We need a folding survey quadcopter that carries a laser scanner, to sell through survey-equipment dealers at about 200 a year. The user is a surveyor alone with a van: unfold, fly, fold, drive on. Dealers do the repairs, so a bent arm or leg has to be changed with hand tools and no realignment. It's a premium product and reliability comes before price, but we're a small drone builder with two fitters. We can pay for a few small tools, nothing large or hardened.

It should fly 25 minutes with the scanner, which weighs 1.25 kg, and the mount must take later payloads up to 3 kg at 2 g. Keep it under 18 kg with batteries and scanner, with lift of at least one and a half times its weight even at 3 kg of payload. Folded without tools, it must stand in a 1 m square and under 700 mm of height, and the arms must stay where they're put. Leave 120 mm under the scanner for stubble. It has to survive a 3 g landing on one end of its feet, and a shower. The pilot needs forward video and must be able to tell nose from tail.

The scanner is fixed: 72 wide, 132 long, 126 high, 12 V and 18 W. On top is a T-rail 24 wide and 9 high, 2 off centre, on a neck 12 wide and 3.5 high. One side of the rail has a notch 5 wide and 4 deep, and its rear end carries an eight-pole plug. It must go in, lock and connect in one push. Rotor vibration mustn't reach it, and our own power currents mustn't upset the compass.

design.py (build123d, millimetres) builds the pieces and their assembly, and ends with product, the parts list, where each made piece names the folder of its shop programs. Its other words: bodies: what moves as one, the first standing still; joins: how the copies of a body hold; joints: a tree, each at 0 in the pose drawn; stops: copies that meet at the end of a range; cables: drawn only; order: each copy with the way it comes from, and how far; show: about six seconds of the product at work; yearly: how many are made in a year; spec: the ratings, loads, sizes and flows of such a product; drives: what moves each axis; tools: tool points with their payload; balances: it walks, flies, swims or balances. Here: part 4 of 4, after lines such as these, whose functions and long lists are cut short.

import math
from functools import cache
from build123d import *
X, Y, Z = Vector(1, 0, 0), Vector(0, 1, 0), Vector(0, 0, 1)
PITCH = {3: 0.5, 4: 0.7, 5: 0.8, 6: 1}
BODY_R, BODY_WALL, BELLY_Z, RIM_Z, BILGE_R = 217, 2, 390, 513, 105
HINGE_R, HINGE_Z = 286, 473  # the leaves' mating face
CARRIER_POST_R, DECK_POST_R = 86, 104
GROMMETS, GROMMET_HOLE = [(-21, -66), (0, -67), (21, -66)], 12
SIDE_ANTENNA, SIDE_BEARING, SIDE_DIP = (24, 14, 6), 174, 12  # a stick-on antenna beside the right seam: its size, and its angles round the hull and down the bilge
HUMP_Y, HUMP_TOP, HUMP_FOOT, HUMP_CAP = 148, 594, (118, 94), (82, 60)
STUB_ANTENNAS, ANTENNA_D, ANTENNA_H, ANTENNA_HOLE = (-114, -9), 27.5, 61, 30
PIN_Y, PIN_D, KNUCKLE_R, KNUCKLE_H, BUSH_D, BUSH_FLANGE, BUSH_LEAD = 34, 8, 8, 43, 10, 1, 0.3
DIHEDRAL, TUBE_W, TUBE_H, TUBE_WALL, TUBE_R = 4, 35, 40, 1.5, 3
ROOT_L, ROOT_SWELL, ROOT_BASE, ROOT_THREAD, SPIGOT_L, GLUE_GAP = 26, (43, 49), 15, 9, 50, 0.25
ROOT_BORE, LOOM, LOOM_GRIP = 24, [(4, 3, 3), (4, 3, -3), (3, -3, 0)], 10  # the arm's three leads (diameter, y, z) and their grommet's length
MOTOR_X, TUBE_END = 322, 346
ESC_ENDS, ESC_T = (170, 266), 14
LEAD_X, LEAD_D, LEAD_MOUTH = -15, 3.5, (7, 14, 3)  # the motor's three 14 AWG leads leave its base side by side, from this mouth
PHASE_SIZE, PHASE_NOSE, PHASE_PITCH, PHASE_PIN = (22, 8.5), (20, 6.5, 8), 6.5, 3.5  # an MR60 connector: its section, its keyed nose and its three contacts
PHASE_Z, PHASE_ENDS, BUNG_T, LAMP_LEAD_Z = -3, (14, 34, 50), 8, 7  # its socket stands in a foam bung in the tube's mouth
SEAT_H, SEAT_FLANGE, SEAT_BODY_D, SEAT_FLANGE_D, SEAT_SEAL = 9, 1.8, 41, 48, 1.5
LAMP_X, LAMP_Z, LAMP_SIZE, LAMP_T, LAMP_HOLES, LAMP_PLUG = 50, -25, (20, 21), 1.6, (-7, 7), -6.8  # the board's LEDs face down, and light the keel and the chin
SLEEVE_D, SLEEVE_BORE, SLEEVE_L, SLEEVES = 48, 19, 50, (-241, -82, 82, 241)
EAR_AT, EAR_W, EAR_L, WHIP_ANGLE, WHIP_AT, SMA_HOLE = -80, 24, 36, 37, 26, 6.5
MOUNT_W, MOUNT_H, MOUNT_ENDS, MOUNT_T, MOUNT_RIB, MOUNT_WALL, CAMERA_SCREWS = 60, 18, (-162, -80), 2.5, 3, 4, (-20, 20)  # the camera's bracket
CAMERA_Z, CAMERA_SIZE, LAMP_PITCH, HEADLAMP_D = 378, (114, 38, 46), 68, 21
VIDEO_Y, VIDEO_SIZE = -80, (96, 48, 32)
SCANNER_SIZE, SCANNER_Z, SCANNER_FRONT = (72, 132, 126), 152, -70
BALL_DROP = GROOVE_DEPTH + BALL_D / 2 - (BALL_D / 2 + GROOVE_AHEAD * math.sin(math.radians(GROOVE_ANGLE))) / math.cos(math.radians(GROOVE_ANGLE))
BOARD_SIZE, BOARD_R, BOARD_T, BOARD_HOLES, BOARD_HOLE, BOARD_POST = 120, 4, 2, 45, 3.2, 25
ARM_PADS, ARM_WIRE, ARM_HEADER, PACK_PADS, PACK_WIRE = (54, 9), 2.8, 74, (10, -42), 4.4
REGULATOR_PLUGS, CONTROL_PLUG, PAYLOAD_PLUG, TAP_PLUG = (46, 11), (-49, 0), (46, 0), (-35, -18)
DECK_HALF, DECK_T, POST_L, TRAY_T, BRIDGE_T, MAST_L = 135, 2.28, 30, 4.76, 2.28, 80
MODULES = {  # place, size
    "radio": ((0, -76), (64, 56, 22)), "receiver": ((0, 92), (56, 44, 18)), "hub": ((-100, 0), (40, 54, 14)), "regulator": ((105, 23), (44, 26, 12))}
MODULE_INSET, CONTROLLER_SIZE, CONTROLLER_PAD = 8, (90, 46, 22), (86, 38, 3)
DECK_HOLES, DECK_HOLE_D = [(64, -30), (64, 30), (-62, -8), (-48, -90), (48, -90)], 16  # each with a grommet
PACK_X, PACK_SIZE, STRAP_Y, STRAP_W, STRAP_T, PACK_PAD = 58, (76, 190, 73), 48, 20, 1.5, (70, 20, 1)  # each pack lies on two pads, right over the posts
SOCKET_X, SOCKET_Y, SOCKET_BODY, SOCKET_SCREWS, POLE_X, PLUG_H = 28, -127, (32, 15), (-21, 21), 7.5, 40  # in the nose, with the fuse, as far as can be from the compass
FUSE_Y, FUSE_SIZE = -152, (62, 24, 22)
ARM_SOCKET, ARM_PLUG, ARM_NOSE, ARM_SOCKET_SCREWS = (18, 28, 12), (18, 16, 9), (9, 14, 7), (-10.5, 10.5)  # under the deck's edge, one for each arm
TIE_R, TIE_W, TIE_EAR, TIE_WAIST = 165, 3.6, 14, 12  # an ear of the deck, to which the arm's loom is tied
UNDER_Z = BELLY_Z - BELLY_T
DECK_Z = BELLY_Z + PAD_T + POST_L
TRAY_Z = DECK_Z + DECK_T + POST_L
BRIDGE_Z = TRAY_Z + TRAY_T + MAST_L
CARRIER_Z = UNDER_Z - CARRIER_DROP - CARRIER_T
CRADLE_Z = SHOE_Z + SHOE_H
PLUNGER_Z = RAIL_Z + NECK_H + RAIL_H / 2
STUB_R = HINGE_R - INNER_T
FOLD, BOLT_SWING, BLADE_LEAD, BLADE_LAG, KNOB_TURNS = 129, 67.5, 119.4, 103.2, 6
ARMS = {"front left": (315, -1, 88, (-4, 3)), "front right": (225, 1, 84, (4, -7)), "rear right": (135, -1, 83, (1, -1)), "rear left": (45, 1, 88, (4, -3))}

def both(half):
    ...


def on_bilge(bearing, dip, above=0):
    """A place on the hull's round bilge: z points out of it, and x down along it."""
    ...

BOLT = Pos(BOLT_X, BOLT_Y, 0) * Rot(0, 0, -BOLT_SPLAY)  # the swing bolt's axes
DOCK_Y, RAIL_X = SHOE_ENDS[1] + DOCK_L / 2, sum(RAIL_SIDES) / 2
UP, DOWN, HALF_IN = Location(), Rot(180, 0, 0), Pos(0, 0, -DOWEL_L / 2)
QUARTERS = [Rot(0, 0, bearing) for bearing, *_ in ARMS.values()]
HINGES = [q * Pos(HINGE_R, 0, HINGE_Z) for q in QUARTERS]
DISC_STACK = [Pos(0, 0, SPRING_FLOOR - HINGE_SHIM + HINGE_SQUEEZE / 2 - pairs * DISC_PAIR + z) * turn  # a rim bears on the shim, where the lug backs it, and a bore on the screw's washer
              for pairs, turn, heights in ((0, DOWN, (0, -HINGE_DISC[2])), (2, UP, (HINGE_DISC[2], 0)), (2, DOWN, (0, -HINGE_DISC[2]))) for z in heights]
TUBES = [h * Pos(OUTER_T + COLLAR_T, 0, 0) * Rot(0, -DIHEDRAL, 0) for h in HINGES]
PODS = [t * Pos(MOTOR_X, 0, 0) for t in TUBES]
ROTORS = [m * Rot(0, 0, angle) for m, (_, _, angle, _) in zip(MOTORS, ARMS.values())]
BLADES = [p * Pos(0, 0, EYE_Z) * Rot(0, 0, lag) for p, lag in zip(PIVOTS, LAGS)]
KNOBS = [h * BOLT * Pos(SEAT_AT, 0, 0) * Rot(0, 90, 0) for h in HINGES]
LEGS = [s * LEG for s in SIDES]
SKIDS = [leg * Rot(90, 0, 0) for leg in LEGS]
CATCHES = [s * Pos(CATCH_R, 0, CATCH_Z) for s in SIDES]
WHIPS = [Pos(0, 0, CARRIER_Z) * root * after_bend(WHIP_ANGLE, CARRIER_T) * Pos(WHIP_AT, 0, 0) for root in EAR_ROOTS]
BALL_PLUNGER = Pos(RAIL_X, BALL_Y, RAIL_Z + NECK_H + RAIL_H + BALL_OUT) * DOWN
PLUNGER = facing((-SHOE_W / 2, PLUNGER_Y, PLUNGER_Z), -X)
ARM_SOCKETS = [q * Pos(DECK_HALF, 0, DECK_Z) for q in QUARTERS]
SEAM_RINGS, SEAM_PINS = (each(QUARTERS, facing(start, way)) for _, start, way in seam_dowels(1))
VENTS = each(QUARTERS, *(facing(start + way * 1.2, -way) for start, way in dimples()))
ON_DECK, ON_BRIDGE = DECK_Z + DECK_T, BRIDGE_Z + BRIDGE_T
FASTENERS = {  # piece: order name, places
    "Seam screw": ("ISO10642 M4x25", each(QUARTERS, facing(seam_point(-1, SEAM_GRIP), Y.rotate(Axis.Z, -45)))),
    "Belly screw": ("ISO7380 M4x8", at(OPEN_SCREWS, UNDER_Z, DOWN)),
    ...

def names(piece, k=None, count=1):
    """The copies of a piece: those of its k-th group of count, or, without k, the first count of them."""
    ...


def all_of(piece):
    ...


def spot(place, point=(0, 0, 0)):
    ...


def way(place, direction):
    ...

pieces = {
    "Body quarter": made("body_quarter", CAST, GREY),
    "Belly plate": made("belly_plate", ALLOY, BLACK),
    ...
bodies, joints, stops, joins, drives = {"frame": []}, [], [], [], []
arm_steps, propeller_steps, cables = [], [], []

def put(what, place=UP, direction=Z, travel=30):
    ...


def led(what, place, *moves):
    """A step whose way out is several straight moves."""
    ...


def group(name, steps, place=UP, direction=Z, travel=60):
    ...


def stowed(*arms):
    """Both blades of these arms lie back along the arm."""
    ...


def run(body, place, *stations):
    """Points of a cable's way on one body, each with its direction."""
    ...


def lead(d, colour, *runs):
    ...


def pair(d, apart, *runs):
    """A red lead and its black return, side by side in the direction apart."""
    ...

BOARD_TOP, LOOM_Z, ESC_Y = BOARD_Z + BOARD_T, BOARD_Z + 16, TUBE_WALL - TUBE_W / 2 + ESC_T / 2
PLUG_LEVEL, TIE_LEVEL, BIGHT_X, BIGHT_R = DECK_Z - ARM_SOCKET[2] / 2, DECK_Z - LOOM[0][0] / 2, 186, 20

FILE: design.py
for k, (arm, (_, sense, _, lags)) in enumerate(ARMS.items()):
    def one(piece):
        return f"{piece}-{k + 1}"

    def some(piece, count):
        return names(piece, k, count)

    quarter, hinge, tube, pod, rotor = QUARTERS[k], HINGES[k], TUBES[k], PODS[k], ROTORS[k]
    tub, lid, plug = (f"{'Front' if k < 2 else 'Rear'} {piece}-{k % 2 + 1}" for piece in ("pod tub", "pod lid", "nose plug"))
    blades = names("Anticlockwise blade" if sense > 0 else "Clockwise blade", k // 2, 2)
    stator = [one("Motor base"), one("Motor stator"), one("Motor windings"), *some("Motor bearing outer ring", 2)]
    bell = [one("Motor bell"), one("Motor ring"), one("Motor magnets"), one("Motor circlip"), *some("Motor bearing inner ring", 2)]
    inserts, bushes, dowels = some("Blade insert", 2), some("Blade bush", 2), some("Leaf dowel", 2)
    bodies[f"{arm} arm"] = [*map(one, ("Outer leaf", "Hinge pin", "Hinge shim", "Hinge washer", "Hinge screw", "Arm root", "Loom grommet", "Arm tube", "Speed controller", "Lead bush", "Tube bung",
                                       "Phase socket", "Phase plug", "Motor seat", "Seat seal", "Lamp board")), tub, lid, plug, dowels[1], *stator, *some("Hinge spring", len(DISC_STACK)), *some("Thrust washer", 2), *some("Rivet nut", 2),
                            *some("Root screw", 4), *some("Spigot screw", 2), *some("Controller screw", 4), *some("Motor screw", 4), *some("Pod screw", 2), *some("Lamp screw", 2)]
    bodies[f"{arm} rotor"] = [*bell, one("Hub base"), one("Hub top"), *some("Propeller screw", 4),
                              *(name for piece in ("Hub screw", "Pivot sleeve", "Blade screw", "Blade washer", "Blade nut", "Slip washer", "Blade shim", "Disc spring") for name in some(piece, 2))]
    bodies[f"{arm} bolt"] = [one("Latch link"), one("Latch stud"), one("Keeper nut")]
    bodies[f"{arm} knob"] = [one("Latch knob"), one("Knob cap")]
    loosened = {f"{arm} knob": 360 * KNOB_TURNS}
    joints += [
        {"name": f"{arm} fold", "type": "hinge", "on": "frame", "moves": f"{arm} arm", "at": spot(hinge, (0, PIN_Y, 0)), "axis": [0, 0, 1], "range": [0, FOLD],
         "after": {**stowed(arm), **loosened, f"{arm} bolt": BOLT_SWING}, "holds_by": [one("Latch knob"), one("Outer leaf")]},
        {"name": f"{arm} rotor", "type": "hinge", "on": f"{arm} arm", "moves": f"{arm} rotor", "at": spot(rotor), "axis": way(rotor, Z)},
        {"name": f"{arm} bolt", "type": "hinge", "on": "frame", "moves": f"{arm} bolt", "at": spot(hinge * BOLT), "axis": [0, 0, -1], "range": [0, BOLT_SWING], "after": loosened,
         "holds_by": [one("Latch knob"), one("Outer leaf")]},
        {"name": f"{arm} knob", "type": "screw", "on": f"{arm} bolt", "moves": f"{arm} knob", "at": spot(KNOBS[k]), "axis": way(KNOBS[k], Z), "pitch": PITCH[6],
         "range": [0, 360 * KNOB_TURNS]}]
    stops += [{"joint": f"{arm} fold", "at": 0, "between": [one("Outer leaf"), one("Inner leaf")]}, {"joint": f"{arm} bolt", "at": BOLT_SWING, "between": [one("Latch link"), one("Latch base")]},
              {"joint": f"{arm} knob", "at": 0, "between": [one("Latch knob"), one("Outer leaf")]},
              {"joint": f"{arm} knob", "at": 360 * KNOB_TURNS, "between": [one("Latch knob"), one("Keeper nut")]}]
    for i, (blade, lag) in enumerate(zip(blades, lags)):
        bodies[f"{arm} blade {i + 1}"] = [blade, inserts[i], bushes[i]]
        joins += [[blade, inserts[i], "overmould"], [bushes[i], inserts[i], "press"]]
        ends = sorted((sense * BLADE_LEAD - lag, -sense * BLADE_LAG - lag))
        joints.append({"name": f"{arm} blade {i + 1}", "type": "hinge", "on": f"{arm} rotor", "moves": f"{arm} blade {i + 1}", "at": spot(BLADES[2 * k + i]), "axis": way(rotor, Z),
                       "range": ends, "holds_by": [some("Blade shim", 2)[i], blade]})
        stops += [{"joint": f"{arm} blade {i + 1}", "at": end, "between": [blade, one("Hub base")]} for end in ends]
    # 100 rpm a volt gives 0.095 N m an ampere: 19 A for good, 28 A at the peak. The propeller takes 1.4 N m for 41 N at 2,350 rpm in hover,
    # and the peak torque for 78 N at 3,240 rpm; the speed controller stops at 3,500.
    drives.append({"joint": f"{arm} rotor", "by": [one("Motor stator"), one("Motor magnets")], "rated": 1.8, "peak": 2.7, "speed": 3500 * 6, "brake": False})
    joins += [[one("Arm tube"), one("Arm root"), "glue"],  # epoxy with 0.1 glass beads, cured in a jig that holds the tube's top square to the root's dowel
              [one("Latch dowel"), one("Latch base"), "press"], [one("Knob cap"), one("Latch knob"), "snap"], [plug, lid, "snap"], [dowels[0], one("Inner leaf"), "press"], [dowels[1], one("Outer leaf"), "press"],
              [one("Lead bush"), one("Motor seat"), "press"], [one("Loom grommet"), one("Arm root"), "press"], [one("Tube bung"), one("Arm tube"), "press"], [one("Phase socket"), one("Tube bung"), "press"],
              [one("Phase plug"), one("Phase socket"), "press"], [one("Arm plug"), one("Arm socket"), "snap"], [one("Loom tie"), "Deck-1", "tie"], [one("Seam ring dowel"), one("Body quarter"), "press"], [one("Seam dowel"), one("Body quarter"), "press"],
              *([nut, one("Arm tube"), "crimp"] for nut in some("Rivet nut", 2)), *([vent, one("Body quarter"), "glue"] for vent in some("Vent plug", 2)),
              *([bush, one("Inner leaf"), "press"] for bush in some("Hinge bush", 2))]

    arm_steps += group(f"{arm} leaf", [{"put": [one("Inner leaf")]}, put(some("Hinge bush", 2)[:1]), put(some("Hinge bush", 2)[1:], UP, -Z), put([one("Hinge seal")], hinge, X),
                                       put(dowels[:1], hinge, -X, 10)], hinge, X, 30)
    arm_steps += [put(some("Leaf screw", 4), hinge, X), put([one("Latch base")], hinge, -Y), put(some("Latch screw", 2), hinge, -Y)]
    arm_steps += group(f"{arm} arm", [
        {"put": [one("Arm tube")]}, put([one("Speed controller")], tube, X, 190), put(some("Controller screw", 4), tube, -Y), put(some("Rivet nut", 2), tube, -Z),
        put([one("Arm root")], tube, -X, 60), put(some("Spigot screw", 2), tube, -Z),
        put([one("Loom grommet")], tube, -X), *group(f"{arm} outer leaf", [{"put": [one("Outer leaf")]}, put(dowels[1:], hinge, X, 10)], hinge, -X, 30), put(some("Root screw", 4), hinge, -X),
        put([lid], pod), put([plug], pod, X), put([one("Seat seal")], pod), put([one("Motor seat")], pod), put([one("Lead bush")], pod),
        put(stator + bell, pod, Z, 50), put(some("Motor screw", 4), pod, -Z, 70),
        *group(f"{arm} bung", [{"put": [one("Tube bung")]}, put([one("Phase socket")], pod, -X)], pod, X, 20), put([one("Phase plug")], pod, X, 15),
        *group(f"{arm} tub", [{"put": [tub]}, put([one("Lamp board")], pod, Z, 50), put(some("Lamp screw", 2), pod, Z, 50)], pod, -Z), put(some("Pod screw", 2), pod, -Z)], hinge, X, 40)
    arm_steps += [put(some("Thrust washer", 2), hinge, Y, 20), put([one("Hinge pin")], UP, Z, 80),
                  *(put([copy], UP, -Z, 15) for copy in (one("Hinge shim"), *some("Hinge spring", len(DISC_STACK)), one("Hinge washer"), one("Hinge screw")))]
    arm_steps += group(f"{arm} bolt", [{"put": [one("Latch link")]}, put([one("Latch stud")], hinge * BOLT, X)], hinge, -Y, 40)
    arm_steps += [put([one("Latch dowel")], UP, Z, 40), put([one("Latch knob")], KNOBS[k], Z, 30), put([one("Keeper nut")], KNOBS[k], Z, 20), put([one("Knob cap")], KNOBS[k], Z, 15)]
    propeller_steps += group(f"{arm} propeller", [  # built upside down, on the two shoulder screws
        {"put": [one("Hub top")]}, put(some("Blade screw", 2), rotor), *(put(some(piece, 2), rotor, -Z) for piece in ("Pivot sleeve", "Disc spring", "Blade shim")),
        *(step for i in (0, 1) for step in group(f"{arm} blade {i + 1}", [{"put": [inserts[i]]}, put([blades[i]], rotor), put([bushes[i]], rotor)], rotor, -Z, 35)),
        put(some("Slip washer", 2), rotor, -Z), put([one("Hub base")], rotor, -Z), put(some("Hub screw", 2), rotor), put(some("Blade washer", 2), rotor, -Z), put(some("Blade nut", 2), rotor, -Z)], rotor, Z, 30)
    propeller_steps.append(put(some("Propeller screw", 4), rotor))

    # Two 12 AWG leads and a four-core lead for the bus and the lamp: from the power board to the arm's socket, and from its plug to the speed controller.
    # The tie behind the plug takes the pull of folding. The bight before the stub holds 90 of slack; the fold draws 77, and the bight draws it back.
    # From the tie to the grommet the three share a braided sleeve, which isn't drawn
    for (d, y, z), (colour, (r, aside), lane, row) in zip(LOOM, (("red", ARM_PADS, 9, 4), ("black", (ARM_PADS[0], -ARM_PADS[1]), -11.5, -4), ("white", (ARM_HEADER, 0), -7.5, 0))):
        rise = [((r + 14, aside, LOOM_Z), X)] if d == 4 else [((r + 15, -3, PLUG_LEVEL), (1, -0.4, 0)), ((DECK_POST_R, lane, PLUG_LEVEL), X)]
        lead(d, colour, run("frame", quarter, ((r, aside, BOARD_TOP), Z), *rise, ((DECK_HALF - ARM_SOCKET[0], lane, PLUG_LEVEL), X)))
        lead(d, colour,
             run("frame", quarter, ((DECK_HALF + ARM_PLUG[0], row, TIE_LEVEL - 1.5), X), ((TIE_R, row, TIE_LEVEL), X), ((TIE_R + 8, row, TIE_LEVEL), X), ((BIGHT_X, row, TIE_LEVEL + 14), Z),
                 ((BIGHT_X, BIGHT_R, HINGE_Z - BIGHT_R + 4 - row), Y), ((BIGHT_X, 2 * BIGHT_R + row, HINGE_Z + 4), Z), ((BIGHT_X, BIGHT_R, HINGE_Z + BIGHT_R + 4 + row), -Y),
                 ((BIGHT_X + BIGHT_R, 0, HINGE_Z + BIGHT_R + row), (1, 0, -0.3)), ((250, y, HINGE_Z + z), X), ((STUB_R - 8, y, HINGE_Z + z), X)),
             run(f"{arm} arm", tube, ((ROOT_BASE - LOOM_GRIP, y, z), X), ((ROOT_BASE, y, z), X), ((95, y + 3, 2 * z), X), ((ESC_ENDS[0], ESC_Y, 2 * z), X)))
    # The three phases: from the speed controller to the socket in the tube's mouth, and from the plug, in a loop that lets it be pulled, back through the tube and the seat into the motor's mouth
    (socket_end, _, plug_end), mouth_x, motor_face = PHASE_ENDS, TUBE_END - MOTOR_X, TUBE_H / 2 + SEAT_H
    for n, colour in ((-1, "red"), (0, "black"), (1, "blue")):
        pole, lane = n * PHASE_PITCH, n * LEAD_D
        lead(LEAD_D, colour, run(f"{arm} arm", pod, ((ESC_ENDS[1] - MOTOR_X, ESC_Y + lane, PHASE_Z), X), ((-20, lane, PHASE_Z), X), ((socket_end, pole, PHASE_Z), X)))
        lead(LEAD_D, colour, run(f"{arm} arm", pod, ((plug_end, pole, PHASE_Z), X), ((plug_end + 14, lane, PHASE_Z + 11), Z), ((plug_end, lane, PHASE_Z + 22), -X), ((mouth_x - BUNG_T / 2, lane, 15), -X),
                                 ((LEAD_X + 12, lane, 6), -X), ((LEAD_X, lane, TUBE_H / 2 - TUBE_WALL), Z), ((LEAD_X, lane, motor_face), Z), ((LEAD_X - 2, lane, motor_face + 6), (-0.7, 0, 1))))
    for side, colour in ((1, "red"), (-1, "black")):  # to the plug on the lamp board's back, with slack to lower the tub
        y = side * 0.8 - 14.5
        lead(1.4, colour, run(f"{arm} arm", pod, ((ESC_ENDS[1] - MOTOR_X, y, LAMP_LEAD_Z), X), ((mouth_x, y, LAMP_LEAD_Z), X), ((58, y + 1, 1), (1, 0, -0.4)), ((66, y + 5, -7), -Z),
                              ((54, y + 7, -11), -X), ((LAMP_X + LAMP_PLUG, side, LAMP_Z + LAMP_T + 6), -Z)))

# Supply rails
#   44.4 V, 38 A in hover and 115 A at the peak: two 6S packs in series, with the 125 A main fuse in the link between them, through two 150 A sockets
#     (either plug isolates the aircraft) and two 8 AWG leads, side by side, to the power board and its shunts. All of it lies in the nose, and the compass in the tail.
#     Each motor: a 40 A fuse on the board, two 12 AWG leads, a latched 60 A plug and its own 60 A speed controller in the arm, 28 A at the peak; three 14 AWG phase leads and an MR60 plug, 30 A for good;
#     no brake, and no encoder, for the controller reads the phases.
#   44.4 V, 2 A, fused on the power board: the video link's 12 V converter, which feeds the camera, its lamps and, through the dock, the scanner.
#   5 V, 5 A, twice: two regulators, each fused on the power board, to the flight controller; from there to the radio and its fan, the bus hub, the receiver and the compass,
#     and back through the power board's headers and the speed controllers to the four lamp boards.
# Each pack is watched on its own, twice
#   Its monitor reports every cell, its temperature and its charge on the second CAN bus, through an isolator and the plug's four signal poles.
#   A tap from the series link, with 10k at its pole against a short, gives the power board the lower pack's voltage beside the sum.
#   The flight controller doesn't arm if the packs differ by 0.5 V, and returns and lands by the weakest cell or the hotter pack.
#   The packs' protection cuts off charging only: in flight it warns, and the main fuse alone opens the loop.
# Signals, on the white screened leads, each with a keyed plug at both ends
#   Flight controller to power board, seven cores: the CAN bus with the four throttles, the lamps' 5 V, the two voltages and the current.
#   Each pack to its plug, socket to socket, and on to the bus hub, four cores: the second CAN bus and the isolators' 5 V.
#   Flight controller to radio, four cores: the pilot's commands and telemetry.
#   Flight controller to bus hub, hub to receiver, receiver to compass, three cores: a second CAN bus, with position and heading.
#   Flight controller to video link, six cores: the scanner's trigger, the headlamps' switch and the rangefinder's distance.
#   Receiver to video link, four cores: time pulse and position for the scanner.
#   Video link to radio, Ethernet: the video and the scanner's status, which go out on the two whips. The side antenna sends the radio's remote identification.
#   Video link to camera, eight cores: video, distance and headlamps. Video link to dock, six cores beside the 12 V pair: time pulse, position, trigger and status.
#   Stop: the flight controller cuts the four throttle signals when it is disarmed, or on the transmitter's guarded stop command.
PLUG_TOP, POLE_Z, FEED_Z, FLOOR_Z = DECK_Z + PLUG_H, DECK_Z - 6, DECK_Z - 20, BELLY_Z + 4
(_, RADIO_Y), RADIO_SIZE = MODULES["radio"]
RECEIVER_ENDS = [MODULES["receiver"][0][1] + y for y in both(MODULES["receiver"][1][1] / 2)]
VIDEO_BACK, VIDEO_LEVEL = VIDEO_Y + VIDEO_SIZE[1] / 2, CARRIER_Z - VIDEO_SIZE[2] / 2


def to_video_link(x, y, port):
    """Down through a grommet of the belly and the carrier's window, into the video link's back."""
    return run("frame", UP, ((x, y, BELLY_Z + 2), -Z), ((x, y, UNDER_Z - 2), -Z), ((port, VIDEO_BACK + 15, CARRIER_Z + 4), -Z), ((port, VIDEO_BACK, VIDEO_LEVEL + 2), -Y))


for side, colour, other in ((1, "red", "black"), (-1, "black", "red")):
    inner, outer = side * (SOCKET_X - POLE_X), side * (SOCKET_X + POLE_X)
    for x, hue in ((inner, colour), (outer, other)):
        lead(5.5, hue, run("frame", UP, ((x + side * 6, -PACK_SIZE[1] / 2, PLUG_TOP + 32), -Y), ((x, SOCKET_Y, PLUG_TOP), -Z)))
    lead(3, "white", run("frame", UP, ((side * (SOCKET_X + 6), -PACK_SIZE[1] / 2, PLUG_TOP + 32), -Y), ((side * SOCKET_X, SOCKET_Y, PLUG_TOP), -Z)))  # the pack's monitor
    lead(5.5, colour, run("frame", UP, ((inner, SOCKET_Y, POLE_Z), -Z), ((side * 7, SOCKET_Y + 15, FEED_Z - 2), (-side * 0.5, 1, 0)), ((side * 3, -90, FEED_Z + 3), Y),
                          ((side * 4, PACK_PADS[1] - 17, LOOM_Z + 1), Y), ((side * PACK_PADS[0], PACK_PADS[1], BOARD_TOP), -Z)))
    lead(5.5, other, run("frame", UP, ((outer, SOCKET_Y, POLE_Z), -Z), ((outer + side * 9, SOCKET_Y - 13, FEED_Z + 1), (side * 0.6, -1, 0)), ((outer + side * 17, FUSE_Y, DECK_Z - 2), Z),  # the series link, to the fuse
                         ((side * (FUSE_SIZE[0] / 2 + 5), FUSE_Y, ON_DECK + 12), X * -side), ((side * FUSE_SIZE[0] / 2, FUSE_Y, ON_DECK + 12), X * -side)))
    (x, y), (hole_x, hole_y), ((far, aside), size) = REGULATOR_PLUGS, DECK_HOLES[1], MODULES["regulator"]
    pair(1.6, Y, run("frame", UP, ((x, side * y, BOARD_TOP), Z), ((hole_x, side * hole_y, DECK_Z + 1), Z), ((far - size[0] / 2, side * hole_y, ON_DECK + 9), X)))
    pair(1.6, Y, run("frame", UP, ((far - size[0] / 2, side * (aside - 7), ON_DECK + 7), -X), ((CONTROLLER_SIZE[0] / 2, side * 10, ON_DECK + 11), -X)))
    (hole_x, hole_y), (grommet_x, grommet_y), whip = DECK_HOLES[-1], GROMMETS[-1], WHIPS[side > 0]
    lead(2.5, "black", run("frame", UP, ((side * RADIO_SIZE[0] / 2, hole_y - 3, ON_DECK + 14), X * side), ((side * hole_x, hole_y - 3, DECK_Z), -Z), ((side * 36, -82, 407), (-side, 1, -0.3)),  # coaxial, to a whip
                           ((side * (grommet_x + 2), grommet_y - 1, BELLY_Z + 3), -Z), ((side * (grommet_x + 2), grommet_y - 1, UNDER_Z - 2), -Z), ((side * 38, -74, 374), (side, -0.4, 0)),
                           ((side * 72, EAR_AT, 378), X * side), ((side * 96, EAR_AT, 382), X * side)), run("frame", whip, ((0, 0, 10), -Z)))
    start = [((RADIO_SIZE[0] / -2, hole_y + 6, ON_DECK + 14), -X)] if side < 0 else [((36, -CONTROLLER_SIZE[1] / 2, ON_DECK + 12), -Y), ((hole_x - 2, hole_y + 18, ON_DECK + 12), -Y)]
    lead(3.5, "white", run("frame", UP, *start, ((side * hole_x, hole_y + 2, DECK_Z), -Z), ((side * 34, -75, 409), (-side, 0.8, -0.2))),  # Ethernet from the radio, and the flight controller's payload lead
         to_video_link(side * (grommet_x - 1.6), grommet_y + 0.8, side * grommet_x))
    antenna_y, x = STUB_ANTENNAS[side > 0], side * 4
    lead(2.5, "black", run("frame", UP, ((x, RECEIVER_ENDS[0], ON_DECK + 12), -Y), ((x, 54, TRAY_Z + 2), Z), ((x, 36, 496), (0, -1, 0.6)), ((x, antenna_y + 22, 505), -Y), ((0, antenna_y, ON_BRIDGE - 10), Z)))  # coaxial, to a stub
lead(4, "white", run("frame", UP, ((*CONTROL_PLUG, BOARD_TOP), Z), ((DECK_HOLES[2][0] + 2, DECK_HOLES[2][1], DECK_Z + 3), Z), ((-CONTROLLER_SIZE[0] / 2, DECK_HOLES[2][1], ON_DECK + 16), X)))  # to the power board
lead(3, "white", run("frame", UP, ((SOCKET_X, SOCKET_Y - 3, POLE_Z), -Z), ((18, SOCKET_Y - 11, FEED_Z + 4), -X), ((-18, SOCKET_Y - 11, FEED_Z + 4), -X), ((-SOCKET_X, SOCKET_Y - 3, POLE_Z), Z)))  # socket to socket
lead(3, "white", run("frame", UP, ((-SOCKET_X, SOCKET_Y + 3, POLE_Z), -Z), ((-42, SOCKET_Y + 12, FEED_Z + 1), (-1, 0.3, 0)), ((-67, -105, DECK_Z), (-0.3, 0.2, 1)),  # and round the deck's edge to the bus hub
                     ((-84, -85, ON_DECK + 10), (-1, 1, 0)), ((-100, -27, ON_DECK + 7), Y)))
lead(1.6, "yellow", run("frame", UP, ((-SOCKET_X - POLE_X, SOCKET_Y + 4, POLE_Z), -Z), ((-34, SOCKET_Y + 14, POLE_Z - 6), Y), ((-30, -70, POLE_Z), Y), ((-29, -36, POLE_Z), Y),  # the tap
                        ((*TAP_PLUG, BOARD_TOP), -Z)))
for apart, stations in (
        (Y, [((-CONTROLLER_SIZE[0] / 2, 14, ON_DECK + 10), -X), ((-80, 14, ON_DECK + 8), -X)]),  # to the bus hub
        (X, [((0, -CONTROLLER_SIZE[1] / 2, ON_DECK + 10), -Y), ((0, RADIO_Y + RADIO_SIZE[1] / 2, ON_DECK + 10), -Y)]),  # to the radio
        (Z, [((-100, 27, ON_DECK + 5), Y), ((-70, 55, ON_DECK + 5), (1, 0.5, 0)), ((-28, 80, ON_DECK + 5), X)])):  # from the hub to the receiver
    pair(2, apart, run("frame", UP, *stations))
    lead(3, "white", run("frame", UP, *((Vector(point) + apart * 6, direction) for point, direction in stations)))
to_compass = [((0, RECEIVER_ENDS[1], ON_DECK + 12), Y), ((0, 128, TRAY_Z + 2), (0, 0.3, 1)), ((0, HUMP_Y - 1.5, BRIDGE_Z - 12), Z), ((0, HUMP_Y - 1.5, ON_BRIDGE), Z)]
pair(2, X, run("frame", UP, *to_compass))
lead(3, "white", run("frame", UP, *((Vector(point) + Vector(direction).normalized().cross(X) * 3.2, direction) for point, direction in to_compass)))
grommet_y, rim = GROMMETS[1][1], BOARD_SIZE / 2 + 7
lead(3, "white", run("frame", UP, ((-20, 70, ON_DECK + 8), -Y), ((-58, 36, ON_DECK + 17), (-0.5, -1, 0)), ((DECK_HOLES[2][0] - 3, DECK_HOLES[2][1] + 14, ON_DECK + 15), -Y),  # time pulse and position
                     ((DECK_HOLES[2][0] - 2.5, DECK_HOLES[2][1], DECK_Z), -Z), ((-rim, -24, FEED_Z - 2), (0, -1, -0.4)), ((-50, -44, FLOOR_Z + 1), (1, -0.3, 0)), ((-12, grommet_y + 1, FLOOR_Z + 3), X)),
     to_video_link(-1.8, grommet_y, -8))
pair(2, Y, run("frame", UP, ((*PAYLOAD_PLUG, BOARD_TOP), Z), ((rim - 8, 0, BOARD_TOP + 12), X), ((rim + 2, -8, BOARD_TOP + 1), (0, -0.6, -1)), ((50, -36, FLOOR_Z + 1), (-1, -0.6, 0)),  # payload supply
               ((12, grommet_y + 2, FLOOR_Z + 3), -X)), to_video_link(1.6, grommet_y, 2))


def to_camera(z):
    return run("frame", UP, ((0, VIDEO_Y - VIDEO_SIZE[1] / 2, VIDEO_LEVEL + z), -Y), ((0, -125 + z, 354), Z), ((0, MOUNT_ENDS[0] + 12, CAMERA_Z + z), -Y), ((0, MOUNT_ENDS[0], CAMERA_Z + z), -Y))


def to_dock(z):
    return run("frame", UP, ((12, VIDEO_BACK, VIDEO_LEVEL - 6 + z), Y), ((4, 10, VIDEO_LEVEL - 6 + z), Y), ((0, DOCK_Y + z, CRADLE_Z + 8), -Z), ((0, DOCK_Y + z, CRADLE_Z), -Z))


for route in (to_camera, to_dock):
    pair(2, X, route(-1.5))
    lead(3, "white", route(1.5))
(grommet_x, grommet_y), (hole_x, hole_y) = GROMMETS[0], DECK_HOLES[-2]
cables.append({"d": 1.8, "finish": "#b9714f plastic", "through": [  # coaxial, from the side antenna down the hull to the radio
    *run("frame", on_bilge(SIDE_BEARING, SIDE_DIP), ((SIDE_ANTENNA[0] / 2, 0, 2), X)),
    *(station for bearing, dip, above, aside in ((179, 34, 2, 0.5), (194, 58, 2, 0.9), (213, 82, 4, 1.1)) for station in run("frame", on_bilge(bearing, dip, above), ((0, 0, 0), (1, aside, 0)))),
    *run("frame", UP, ((-70, -75, UNDER_Z - 3), (1, 0.1, 0)), ((-36, -63, UNDER_Z - 8), (1, 0.2, 0)), ((grommet_x - 1.2, grommet_y + 2.5, UNDER_Z - 2), Z), ((grommet_x - 1.2, grommet_y + 2.5, BELLY_Z + 3), Z),
         ((-44, -76, 404), (-1, -1, 0.4)), ((hole_x - 3.8, hole_y, DECK_Z), Z), ((-RADIO_SIZE[0] / 2, hole_y + 1.5, ON_DECK + 19), X))]})

SEALS, SCANNER_PARTS = ["Front antenna seal-1", "Antenna seal-1"], ["Scanner-1", "Scanner button-1", "Scanner plug-1"]
bodies |= {"dome": ["Dome-1", *names("Catch housing", count=2), *SEALS], "scanner": SCANNER_PARTS, "plunger": ["Plunger pin-1"], "ball": ["Ball plunger ball-1"]}
for k, catch in enumerate(CATCHES):
    bodies[f"catch {k + 1}"] = [f"Catch wing-{k + 1}"]
    joins += [[f"Catch housing-{k + 1}", "Dome-1", "snap"], [SEALS[k], "Dome-1", "glue"]]
    joints.append({"name": f"catch {k + 1}", "type": "hinge", "on": "dome", "moves": f"catch {k + 1}", "at": spot(catch), "axis": [0, 0, 1], "range": [0, 90],
                   "holds_by": [f"Catch wing-{k + 1}", f"Catch housing-{k + 1}"]})
joints += [
    {"name": "dome", "type": "slide", "on": "frame", "moves": "dome", "at": [0, 0, RIM_Z], "axis": [0, 0, 1], "range": [0, 110], "after": {"catch 1": 90, "catch 2": 90}, "comes_out": True,
     "holds_by": "hand"},  # lifted off once both catches are open
    {"name": "plunger", "type": "slide", "on": "frame", "moves": "plunger", "at": spot(PLUNGER), "axis": [-1, 0, 0], "range": [0, 4], "holds_by": ["Plunger pin-1", "Plunger body-1"]},
    {"name": "ball", "type": "slide", "on": "frame", "moves": "ball", "at": spot(BALL_PLUNGER), "axis": [0, 0, 1], "range": [0, BALL_DROP], "holds_by": ["Ball plunger ball-1", "Ball plunger body-1"]},
    {"name": "scanner", "type": "slide", "on": "frame", "moves": "scanner", "at": [0, 0, PLUNGER_Z], "axis": [0, -1, 0], "range": [0, 90], "after": {"plunger": 4, "ball": BALL_DROP}, "comes_out": True,
     "holds_by": ["Plunger pin-1", "Scanner-1"]}]
stops.append({"joint": "scanner", "at": 0, "between": ["Scanner-1", "Scanner dock-1"]})
joins += [["Dome gasket-1", "Body quarter-1", "glue"], ["Side antenna-1", "Body quarter-3", "glue"], ["Controller pad-1", "Deck-1", "glue"], ["Flight controller-1", "Controller pad-1", "glue"]]

leg_steps = [put(["Leg bracket-1"], UP, -Z), put(all_of("Bracket screw"), UP, -Z)]
for k, leg in enumerate(LEGS):
    n, sleeves, plugs, nuts = k + 1, names("Foam sleeve", k, 4), names("Skid plug", k, 2), names("Leg nut", k, 3)
    joins += [[f"Strut-{n}", f"Skid-{n}", "weld"],  # TIG; then aged
              [f"Strut-{n}", f"Leg coupling-{n}", "glue"], [f"Strut pin-{n}", f"Leg coupling-{n}", "press"], *([copy, f"Skid-{n}", "press"] for copy in sleeves + plugs),
              *([copy, "Tray-1", "glue"] for copy in names("Pack pad", k, 2)), [f"Pack loop-{n}", f"Battery pack-{n}", "glue"], [f"Pack plug-{n}", f"Pack socket-{n}", "press"], *([strap, f"Battery pack-{n}", "tie"] for strap in names("Strap", k, 2))]
    leg_steps += [put([f"Leg socket-{n}"], leg, -Z, 50), put(names("Fork bolt", k, 2), leg, -Y, 40), put(nuts[:2], leg, Y, 10),
                  *group(f"skid {n}", [{"put": [f"Skid-{n}"]}, put([f"Strut-{n}"], leg), put([f"Leg coupling-{n}"], leg), put([f"Strut pin-{n}"], leg, Y),
                                       put(sleeves[:2], SKIDS[k], -Z, 240), put(sleeves[2:], SKIDS[k], Z, 240), put(plugs[:1], SKIDS[k]), put(plugs[1:], SKIDS[k], -Z)], leg, -Z, 30),
                  put([f"Coupling bolt-{n}"], leg, -Y, 40), put(nuts[2:], leg, Y, 10)]


def dowelled(k):
    """The steps that press both dowels into a quarter's seam."""
    return [{"put": [f"Body quarter-{k + 1}"]}, put([f"Seam ring dowel-{k + 1}", f"Seam dowel-{k + 1}"], SEAM_RINGS[k], -Z, 10)]


def half_body(k):
    """Two quarters; the second one's dowels slide into the first."""
    return [*dowelled(k), *group(f"quarter {k + 2}", dowelled(k + 1), SEAM_RINGS[k + 1], Z, 20)]


order = [
    *half_body(0), *group("half body", half_body(2), SEAM_RINGS[2], Z, 20),
    *(put([f"Seam screw-{k + 1}"], place, Z, 70) for k, place in enumerate(FASTENERS["Seam screw"][1])), *(put([f"Vent plug-{k + 1}"], place, Z, 5) for k, place in enumerate(VENTS)),
    *group("belly", [{"put": ["Belly plate-1"]}, put(names("Grommet", count=3), UP, -Z, 10)], UP, -Z, 30), put(all_of("Belly screw"), UP, -Z), *leg_steps,
    *group("camera", [{"put": ["Camera bracket-1"]}, put(["Camera-1", *names("Headlamp", count=2), "Rangefinder-1"], UP, -Y), put(all_of("Camera screw"), UP, Y, 15)], UP, -Z, 50),
    put(all_of("Camera bracket screw"), UP, -Z), put(names("Deck post", 0, 4) + names("Socket post", count=2), UP, Z, 140), *arm_steps, put(names("Carrier post", count=4), UP, -Z),

    # The deck carries the power board, every socket and the fuse: the harness is soldered and plugged on the bench, and lifts out with the deck once the arms are unplugged.
    *group("deck", [{"put": ["Deck-1"]}, put(names("Deck grommet", count=len(DECK_HOLES)), UP, Z, 10), put(names("Board post", count=4), UP, -Z), put(all_of("Board foot screw")), put(["Controller pad-1"]), put(["Flight controller-1"]),
                    put(["Radio-1", "Satellite receiver-1", "Bus hub-1", *names("Regulator", count=2), "Main fuse-1"]), put(all_of("Module screw") + all_of("Fuse screw"), UP, -Z),
                    put(["Power board-1"], UP, -Z), put(all_of("Board screw"), UP, -Z), put(names("Arm socket", count=4) + names("Pack socket", count=2), UP, -Z),
                    put(all_of("Arm socket screw") + all_of("Socket screw"))], UP, Z, 130),
    put(all_of("Socket post screw"), UP, Z, 110), *(led([f"Arm plug-{k + 1}"], socket, X * 12, Y * 22, Z * 120) for k, socket in enumerate(ARM_SOCKETS)), {"put": names("Loom tie", count=4), "in_place": "tied"},
    put(names("Deck post", 1, 4), UP, Z, 110),
    *group("tray", [{"put": ["Tray-1"]}, put(names("Pack pad", count=4)), put(names("Mast", count=4) + names("Pack stop", count=4)), put(all_of("Mast screw") + all_of("Pack stop screw"), UP, -Z),
                    *group("bridge", [{"put": ["Bridge-1"]}, put(names("Stub antenna", count=2)), put(names("Antenna nut", 0, 2), UP, -Z, 10), put(["Compass-1"]), put(all_of("Compass screw"), UP, -Z, 10)]),
                    put(all_of("Bridge screw"))], UP, Z, 80),
    put(all_of("Tray screw"), UP, Z, 70),
    *group("mount", [{"put": ["Carrier-1"]}, put(["Video link-1"], UP, -Z), put(all_of("Video screw")),
                     *(step for k, whip in enumerate(WHIPS) for step in (put([f"Whip antenna-{k + 1}"], whip, -Z, 20), put([f"Antenna nut-{k + 3}"], whip, Z, 15))),
                     put(names("Damper", count=4)), put(names("Damper nut", 0, 4), UP, -Z), put(["Cradle-1"], UP, Z, 80), put(names("Damper nut", 1, 4)),
                     put(["Scanner shoe-1"], UP, -Z), put(all_of("Shoe screw"), UP, Z, 80), put(["Scanner dock-1"], UP, -Z), put(all_of("Dock screw"), UP, Z, 80),
                     put(SCANNER_PARTS, UP, -Y, 100),  # both plungers are set against its rail; from then on the rail's tapered end pushes them back
                     put(["Ball plunger body-1", "Ball plunger ball-1"], UP, Z, 80), put(["Plunger body-1", "Plunger pin-1"], UP, -X)], UP, -Z, 60),
    put(all_of("Carrier screw"), UP, -Z), *(put([f"Battery pack-{n}", f"Pack loop-{n}"], UP, Z, 150) for n in (1, 2)), {"put": names("Strap", count=4), "in_place": "threaded"},
    led(names("Pack plug", count=2), UP, Z * 30, Y * -25, Z * 100), put(["Dome gasket-1"], UP, Z, 100), put(["Side antenna-1"], on_bilge(SIDE_BEARING, SIDE_DIP), Z, 10),
    *group("dome", [{"put": ["Dome-1"]}, put(SEALS, UP, -Z, 60)], UP, Z, 110),
    *(put([f"Catch housing-{k + 1}", f"Catch wing-{k + 1}"], UP, Z, 50) | {"turn": {"at": spot(catch), "axis": [0, 0, 1], "angle": 90}} for k, catch in enumerate(CATCHES)),
    *propeller_steps]


def spin(turns):
    return {f"{arm} rotor": sense * 360 * turns for arm, (_, sense, *_) in ARMS.items()}


def on_all(joint, value):
    return {f"{arm} {joint}": value for arm in ARMS}


product = {
    "name": "Folding survey quadcopter with laser scanner",
    "yearly": 200,
    "pieces": pieces, "bodies": bodies, "joins": joins, "joints": joints, "stops": stops, "drives": drives, "cables": cables, "order": order,
    "tools": [{"on": "Scanner-1", "at": [0, 0, SCANNER_Z], "payload_kg": 1.25}],
    "balances": True,
    "show": [
        {"move": spin(4), "seconds": 2.5, "steady": True},
        {"move": stowed(*ARMS) | on_all("knob", 360 * KNOB_TURNS), "seconds": 0.8}, {"move": on_all("bolt", BOLT_SWING), "seconds": 0.4}, {"move": on_all("fold", 115), "seconds": 1.2},
        {"move": on_all("fold", 0), "seconds": 1}, {"move": on_all("bolt", 0), "seconds": 0.3}, {"move": dict.fromkeys(stowed(*ARMS), 0) | on_all("knob", 0), "seconds": 0.6}],
    "spec": {
        "grams": 16700,
        "volts": 44.4, "watts": 1700, "run_hours": 0.42,
        "loads": [{"on": "Motor seat-1", "newtons": 78, "way": way(PODS[0], Z)},  # full thrust, which each of the four equal arms bears
                  {"on": "Scanner shoe-1", "newtons": 59, "way": [0, 0, -1]},  # 3 kg of payload at 2 g
                  {"on": "Skid-1", "newtons": 272, "way": [0, 0, 1], "at": spot(SKIDS[0], (0, 0, SLEEVES[0]))}]},  # a pitched landing at 3 g with 3 kg of payload, on one end sleeve of each skid
}
